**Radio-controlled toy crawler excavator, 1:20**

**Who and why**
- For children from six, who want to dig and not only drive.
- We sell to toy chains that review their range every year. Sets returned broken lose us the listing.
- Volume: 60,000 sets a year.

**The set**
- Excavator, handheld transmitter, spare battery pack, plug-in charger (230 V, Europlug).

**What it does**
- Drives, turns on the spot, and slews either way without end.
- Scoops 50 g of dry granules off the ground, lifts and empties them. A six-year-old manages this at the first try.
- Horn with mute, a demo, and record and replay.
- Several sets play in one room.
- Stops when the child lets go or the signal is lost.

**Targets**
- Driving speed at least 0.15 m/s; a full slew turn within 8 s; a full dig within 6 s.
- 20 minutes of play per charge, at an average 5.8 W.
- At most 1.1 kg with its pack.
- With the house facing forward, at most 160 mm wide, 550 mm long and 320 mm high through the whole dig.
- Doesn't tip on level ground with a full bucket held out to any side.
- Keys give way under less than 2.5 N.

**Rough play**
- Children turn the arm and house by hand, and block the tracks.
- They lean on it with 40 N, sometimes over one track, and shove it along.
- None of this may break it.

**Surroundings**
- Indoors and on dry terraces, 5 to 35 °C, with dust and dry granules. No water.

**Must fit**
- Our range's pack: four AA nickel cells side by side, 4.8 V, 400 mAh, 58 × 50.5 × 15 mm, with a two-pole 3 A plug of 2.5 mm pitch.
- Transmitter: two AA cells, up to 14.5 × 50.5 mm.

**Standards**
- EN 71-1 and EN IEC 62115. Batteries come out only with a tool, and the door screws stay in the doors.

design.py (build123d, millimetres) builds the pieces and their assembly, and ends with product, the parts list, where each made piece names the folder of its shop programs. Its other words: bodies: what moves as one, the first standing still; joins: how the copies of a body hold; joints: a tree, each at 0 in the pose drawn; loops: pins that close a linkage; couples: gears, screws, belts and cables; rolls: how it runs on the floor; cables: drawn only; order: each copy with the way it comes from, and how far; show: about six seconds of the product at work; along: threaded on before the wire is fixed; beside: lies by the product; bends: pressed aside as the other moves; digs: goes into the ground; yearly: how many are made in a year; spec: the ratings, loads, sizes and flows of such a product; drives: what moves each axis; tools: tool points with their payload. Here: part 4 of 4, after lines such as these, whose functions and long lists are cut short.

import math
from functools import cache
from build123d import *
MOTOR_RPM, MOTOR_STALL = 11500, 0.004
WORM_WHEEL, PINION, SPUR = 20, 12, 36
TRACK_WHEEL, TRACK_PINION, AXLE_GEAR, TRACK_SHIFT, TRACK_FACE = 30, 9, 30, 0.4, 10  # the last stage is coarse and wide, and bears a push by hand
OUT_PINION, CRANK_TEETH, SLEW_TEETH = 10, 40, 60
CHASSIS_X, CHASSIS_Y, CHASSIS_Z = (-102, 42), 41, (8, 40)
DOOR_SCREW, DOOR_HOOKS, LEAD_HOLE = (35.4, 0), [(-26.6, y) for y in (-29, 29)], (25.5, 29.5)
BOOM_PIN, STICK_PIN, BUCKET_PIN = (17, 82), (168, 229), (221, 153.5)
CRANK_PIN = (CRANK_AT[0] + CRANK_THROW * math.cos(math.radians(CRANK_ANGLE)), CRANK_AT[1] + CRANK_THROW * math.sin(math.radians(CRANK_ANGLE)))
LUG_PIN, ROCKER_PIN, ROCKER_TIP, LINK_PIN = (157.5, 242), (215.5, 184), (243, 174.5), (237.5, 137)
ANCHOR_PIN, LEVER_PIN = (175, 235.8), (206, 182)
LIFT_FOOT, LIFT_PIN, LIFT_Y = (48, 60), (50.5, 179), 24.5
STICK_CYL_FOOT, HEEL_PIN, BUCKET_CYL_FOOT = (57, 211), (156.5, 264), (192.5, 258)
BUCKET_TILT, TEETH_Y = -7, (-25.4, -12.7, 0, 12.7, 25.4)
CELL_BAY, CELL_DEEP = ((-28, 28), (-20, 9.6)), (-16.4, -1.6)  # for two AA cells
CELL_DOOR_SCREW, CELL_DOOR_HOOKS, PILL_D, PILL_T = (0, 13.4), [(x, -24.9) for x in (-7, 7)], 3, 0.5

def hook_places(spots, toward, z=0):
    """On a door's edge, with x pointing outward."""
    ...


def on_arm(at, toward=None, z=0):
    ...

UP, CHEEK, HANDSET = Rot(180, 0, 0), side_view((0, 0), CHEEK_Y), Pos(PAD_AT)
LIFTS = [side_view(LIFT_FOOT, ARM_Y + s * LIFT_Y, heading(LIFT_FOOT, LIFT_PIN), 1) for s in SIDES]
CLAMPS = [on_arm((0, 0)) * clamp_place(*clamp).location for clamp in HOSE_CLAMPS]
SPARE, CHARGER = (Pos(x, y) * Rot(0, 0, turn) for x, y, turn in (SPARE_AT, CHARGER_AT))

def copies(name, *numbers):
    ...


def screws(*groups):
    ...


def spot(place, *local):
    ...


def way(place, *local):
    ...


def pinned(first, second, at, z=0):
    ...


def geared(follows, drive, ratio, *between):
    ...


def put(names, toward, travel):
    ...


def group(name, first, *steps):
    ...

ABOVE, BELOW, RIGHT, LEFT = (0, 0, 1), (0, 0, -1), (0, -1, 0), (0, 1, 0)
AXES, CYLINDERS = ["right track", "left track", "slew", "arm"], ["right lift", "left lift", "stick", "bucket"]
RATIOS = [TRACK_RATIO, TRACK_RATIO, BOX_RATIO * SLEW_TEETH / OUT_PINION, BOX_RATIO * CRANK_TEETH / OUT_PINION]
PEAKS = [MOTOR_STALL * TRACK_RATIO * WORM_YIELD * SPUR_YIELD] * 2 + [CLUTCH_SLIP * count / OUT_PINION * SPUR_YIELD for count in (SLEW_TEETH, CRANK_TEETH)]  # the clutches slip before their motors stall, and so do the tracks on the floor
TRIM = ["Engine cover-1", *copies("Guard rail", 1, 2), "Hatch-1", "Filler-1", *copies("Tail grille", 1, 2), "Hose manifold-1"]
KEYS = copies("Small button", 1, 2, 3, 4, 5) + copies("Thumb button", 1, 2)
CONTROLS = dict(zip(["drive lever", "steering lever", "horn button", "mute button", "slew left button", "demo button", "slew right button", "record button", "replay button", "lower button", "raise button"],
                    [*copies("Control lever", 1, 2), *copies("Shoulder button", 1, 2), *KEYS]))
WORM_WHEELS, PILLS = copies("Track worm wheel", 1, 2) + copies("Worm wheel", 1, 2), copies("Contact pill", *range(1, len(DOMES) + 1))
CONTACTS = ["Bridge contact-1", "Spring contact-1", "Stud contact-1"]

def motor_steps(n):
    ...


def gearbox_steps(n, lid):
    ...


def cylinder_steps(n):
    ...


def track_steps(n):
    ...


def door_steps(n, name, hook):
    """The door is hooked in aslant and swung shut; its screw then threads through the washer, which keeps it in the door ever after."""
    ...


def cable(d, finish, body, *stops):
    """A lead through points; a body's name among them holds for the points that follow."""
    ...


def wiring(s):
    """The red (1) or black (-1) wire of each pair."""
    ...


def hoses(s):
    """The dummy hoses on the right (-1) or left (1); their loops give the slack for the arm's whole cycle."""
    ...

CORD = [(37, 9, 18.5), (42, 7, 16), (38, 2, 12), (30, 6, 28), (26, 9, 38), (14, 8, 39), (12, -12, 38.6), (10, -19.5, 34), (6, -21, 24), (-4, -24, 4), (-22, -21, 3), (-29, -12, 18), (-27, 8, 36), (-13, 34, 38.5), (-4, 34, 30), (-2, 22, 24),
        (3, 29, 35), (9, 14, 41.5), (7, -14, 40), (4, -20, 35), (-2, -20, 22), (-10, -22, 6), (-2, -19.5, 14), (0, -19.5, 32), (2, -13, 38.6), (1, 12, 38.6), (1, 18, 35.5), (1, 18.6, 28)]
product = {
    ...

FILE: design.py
    "loops": [
        {**pinned("boom", "crank", CRANK_PIN, 9.5), "type": "slot", "along": way(on_arm(BOOM_PIN, CRANK_PIN), 1, 0, 0)},
        pinned("stick rod", "stick", LUG_PIN), pinned("bucket rod", "rocker", LEVER_PIN), pinned("bucket link", "bucket", LINK_PIN),
        pinned("lift pistons", "boom", LIFT_PIN), pinned("stick piston", "stick", HEEL_PIN), pinned("bucket piston", "rocker", ROCKER_TIP),
        {**pinned("left lift barrel", "lift pistons", LIFT_PIN, -LIFT_Y), "type": "slot", "along": way(LIFTS[1], 1, 0, 0)},
    ],
    "couples": [
        *(geared(f"{axis} worm wheel", axis, -AXLE_GEAR / TRACK_PINION, f"Track worm wheel-{n}", f"Axle gear-{n}") for n, axis in enumerate(AXES[:2], 1)),
        *({"follows": f"{axis} idler", "drive": axis, "between": [f"Idler-{n}", f"Sprocket-{n}"], "belt": f"Track-{n}"} for n, axis in enumerate(AXES[:2], 1)),
        geared("slew clutch", "slew", -SLEW_TEETH / OUT_PINION, "Clutch pinion-1", "Slew gear-1"),
        geared("arm clutch", "arm", -CRANK_TEETH / OUT_PINION, "Clutch pinion-2", "Crank wheel-1"),
        *(geared(f"{axis} reduction", f"{axis} clutch", -SPUR / PINION, f"Reduction gear-{n}", f"Clutch gear-{n}") for n, axis in enumerate(AXES[2:], 1)),
        *(geared(f"{axis} worm wheel", f"{axis} reduction", -SPUR / PINION, f"Worm wheel-{n}", f"Reduction gear-{n}") for n, axis in enumerate(AXES[2:], 1)),
        *(geared(f"{axis} rotor", f"{axis} worm wheel", ratio, f"Worm-{n}", WORM_WHEELS[n - 1])
          for n, (axis, ratio) in enumerate(zip(AXES, (TRACK_WHEEL, TRACK_WHEEL, -WORM_WHEEL, -WORM_WHEEL)), 1)),
    ],
    # Every control bends a dome of the keypad, which also returns it; the buttons, which move theirs by 0.7 only, aren't listed
    "bends": [["Keypad-1", copy] for copy in copies("Control lever", 1, 2)],
    "rolls": {"along": [1, 0, 0], "wheels": [[axis, f"Sprocket-{n}"] for n, axis in enumerate(AXES[:2], 1)]},
    "drives": [{"joint": axis, "by": [f"Motor-{n}", f"Motor rotor-{n}"], "rated": round(peak / 2, 3), "peak": round(peak, 3), "speed": round(0.85 * 6 * MOTOR_RPM / ratio)}
               for n, (axis, peak, ratio) in enumerate(zip(AXES, PEAKS, RATIOS), 1)],
    "tools": [{"on": "Bucket-1", "at": spot(on_arm(BUCKET_PIN) * Rot(0, 0, BUCKET_TILT), -10, -56, 0), "payload_kg": 0.05}],
    "digs": ["Bucket-1"],  # the teeth go 5 mm into sand; on a hard floor they lift the idlers instead
    "beside": ["Battery pack-2", "Charger-1", *copies("Mains pin", 1, 2), "Battery plug-2", "Lower shell-1", *CONTROLS.values()],
    # One rail: the pack's 4.8 V. With the tracks spinning and both clutches slipping it gives 2.7 A, which the pack's 3 A plug and fuse bear;
    # four motors that start together take 4.8 A for 30 ms. It goes by both poles of the switch (6 A), the supply plug (5 A) and four ways of the
    # slip ring to each pole (8 A) to the receiver's socket "supply" (10 A) and its fuse. The four leads of a pole are drawn as one
    # On the board a regulator gives 3.3 V, 30 mA, to controller and radio. Four MOSFET H-bridges of 4 A drive the slew and arm motors and, back through
    # four ways of the slip ring and the motor plug (2 A each), the track motors; each takes 1.2 A at stall, and has a socket and a red and a black wire.
    # A track motor that is jammed trips its own stall fuse. A transistor drives the speaker.
    # There are no brakes, encoders or stop button: the worms hold, and the motors stop with the switch or when the signal is lost.
    # A knot behind the tray's lead hole takes the pull on the plug
    # The transmitter's two cells give 3 V, 20 mA, to its board.
    # The charger's cord ends in a socket for the pack's plug, which lies in the coil
    "cables": [*wiring(1), *wiring(-1), *hoses(-1), *hoses(1), cable(2.6, "black plastic", "chassis", *(spot(CHARGER, *p) for p in CORD))],
    "order": [
        {"put": ["Deck-1"]},
        put(["Speaker-1", "Hose manifold-2"], ABOVE, 15),
        group("slew gear", "Slew gear-1", put(["Slip ring-1", "Slip ring rotor-1"], ABOVE, 25)),
        put("@slew gear", ABOVE, 30),
        group("upper works", *gearbox_steps(2, "Boom cheek-1"),
              group("boom", "Left boom half-1",
                    put("Pivot nut-1", LEFT, 10), put("Anchor pin-1", RIGHT, 10),
                    group("stick", "Left stick half-1", cylinder_steps(3), cylinder_steps(4),
                          put(["Lug pin-1", "Rocker lever-2"], RIGHT, 20), put(["Stick rod-1", "@stick cylinder", "@bucket cylinder", "Lever pin-1"], RIGHT, 20), put("Bucket rod-1", RIGHT, 25), put("Rocker lever-1", RIGHT, 15),
                          put("Right stick half-1", RIGHT, 25), put(screws("stick"), RIGHT, 20),
                          group("rocker", "Left rocker-1", put("Rocker pin-1", RIGHT, 20)),
                          put("Bucket link-1", way(on_arm(ROCKER_TIP, LINK_PIN), 1, 0, 0), 20), put("@rocker", LEFT, 35), put("Right rocker-1", RIGHT, 20), put(screws("rocker"), RIGHT, 12),
                          put("Bucket-1", BELOW, 30), put(copies("Bucket pin", 1, 2), RIGHT, 30)),
                    put("@stick", RIGHT, 50),
                    group("right half", "Right boom half-1", put("Boom lever-1", LEFT, 20), put(screws("lever"), RIGHT, 12)),
                    put("@right half", RIGHT, 25), put([*screws("boom"), "Pivot screw-1"], RIGHT, 40),
                    *(put(f"Hose clamp-{n}", way(place, 0, 0, 1), 8) for n, place in enumerate(CLAMPS, 1)), put("Lift pin-1", RIGHT, 55),
                    put("Crank wheel-1", RIGHT, 20)),
              put("@boom", LEFT, 30),
              group("slew drive", *gearbox_steps(1, "Slew plate-1")), put("@slew drive", LEFT, 60), put(screws("ties"), LEFT, 12),
              cylinder_steps(1), put("@right lift cylinder", RIGHT, 15), cylinder_steps(2), put("@left lift cylinder", LEFT, 15)),
        put("@upper works", ABOVE, 70), put(screws("deck"), BELOW, 15),
        put("Receiver board-1", ABOVE, 40), put(screws("board"), ABOVE, 12),
        group("house", "House-1", group("cab", "Cab-1", put("Glazing-1", BELOW, 75), put("Cab roof-1", ABOVE, 8)), put("@cab", ABOVE, 75), put(screws("cab"), BELOW, 80),
              put(TRIM, ABOVE, 8), put(["Exhaust-1", "Air cap-1"], ABOVE, 8)),
        {"put": ["@house"], "path": [[0, 0, 56], [-200, 0, 0]]}, put(screws("house"), BELOW, 60),
        put("Chassis-1", BELOW, 20), put(screws("slew gear"), BELOW, 35),
        group("tray", "Tray-1", put("Insert-1", BELOW, 8), put(["Power switch-1", "Switch knob-1"], ABOVE, 30), put(screws("switch"), ABOVE, 20),
              group("track gears", "Cross shaft-1", *(step for n, out in ((1, RIGHT), (2, LEFT)) for step in (
                  put(f"Track worm wheel-{n}", out, 25), put(f"Axle gear-{n}", out, 15), put(f"Axle-{n}", out, 15), put(f"Sprocket-{n}", out, 30)))),
              put("@track gears", ABOVE, 30), motor_steps(1), motor_steps(2), put(["@motor 1", "@motor 2"], ABOVE, 25),
              *(put([f"{name} socket-1", f"{name} plug-1"], ABOVE, 15) for name in ("Motor", "Supply"))),  # the plugs hang on the slip ring's leads and are pushed in before the tray goes up
        put("@tray", BELOW, 40), put(screws("tray"), BELOW, 35),
        *track_steps(1), *track_steps(2),
        put(["Battery pack-1", "Battery plug-1", "Battery socket-1"], BELOW, 20), *door_steps(1, "Battery door", hook_places(DOOR_HOOKS, 180, CHASSIS_Z[0])[0]),
        group("transmitter", "Upper shell-1", put([*KEYS, *copies("Control lever", 1, 2), *copies("Shoulder button", 1, 2)], BELOW, 40),
              group("board", "Transmitter board-1", put("Lamp-1", ABOVE, 8), group("keypad", "Keypad-1", put(PILLS, BELOW, 5)), put("@keypad", ABOVE, 15)),
              {"put": ["@board"], "path": [[0, 0, -20]]}, put(screws("keypad"), BELOW, 15),
              group("lower shell", "Lower shell-1", put([*CONTACTS, "Insert-2"], BELOW, 20)), put("@lower shell", BELOW, 10), put(screws("shells"), BELOW, 30),
              put(copies("Cell", 1, 2), BELOW, 20), *door_steps(2, "Cell door", HANDSET * hook_places(CELL_DOOR_HOOKS, -90, CELL_DEEP[0])[0])),
        put("@transmitter", ABOVE, 50), put(["Battery pack-2", "Battery plug-2"], ABOVE, 30), put(["Charger-1", *copies("Mains pin", 1, 2)], ABOVE, 50),
    ],
    "show": [{"move": {"roll": 50}, "seconds": 1}, {"move": {"slew": 30}, "seconds": 0.8}, {"move": {"arm": 360}, "seconds": 4.2, "steady": True}, {"move": {"slew": 0, "roll": 0}, "seconds": 1}],
    "spec": {"grams": 930, "volts": 4.8, "watts": 5.8, "run_hours": 0.33},
}
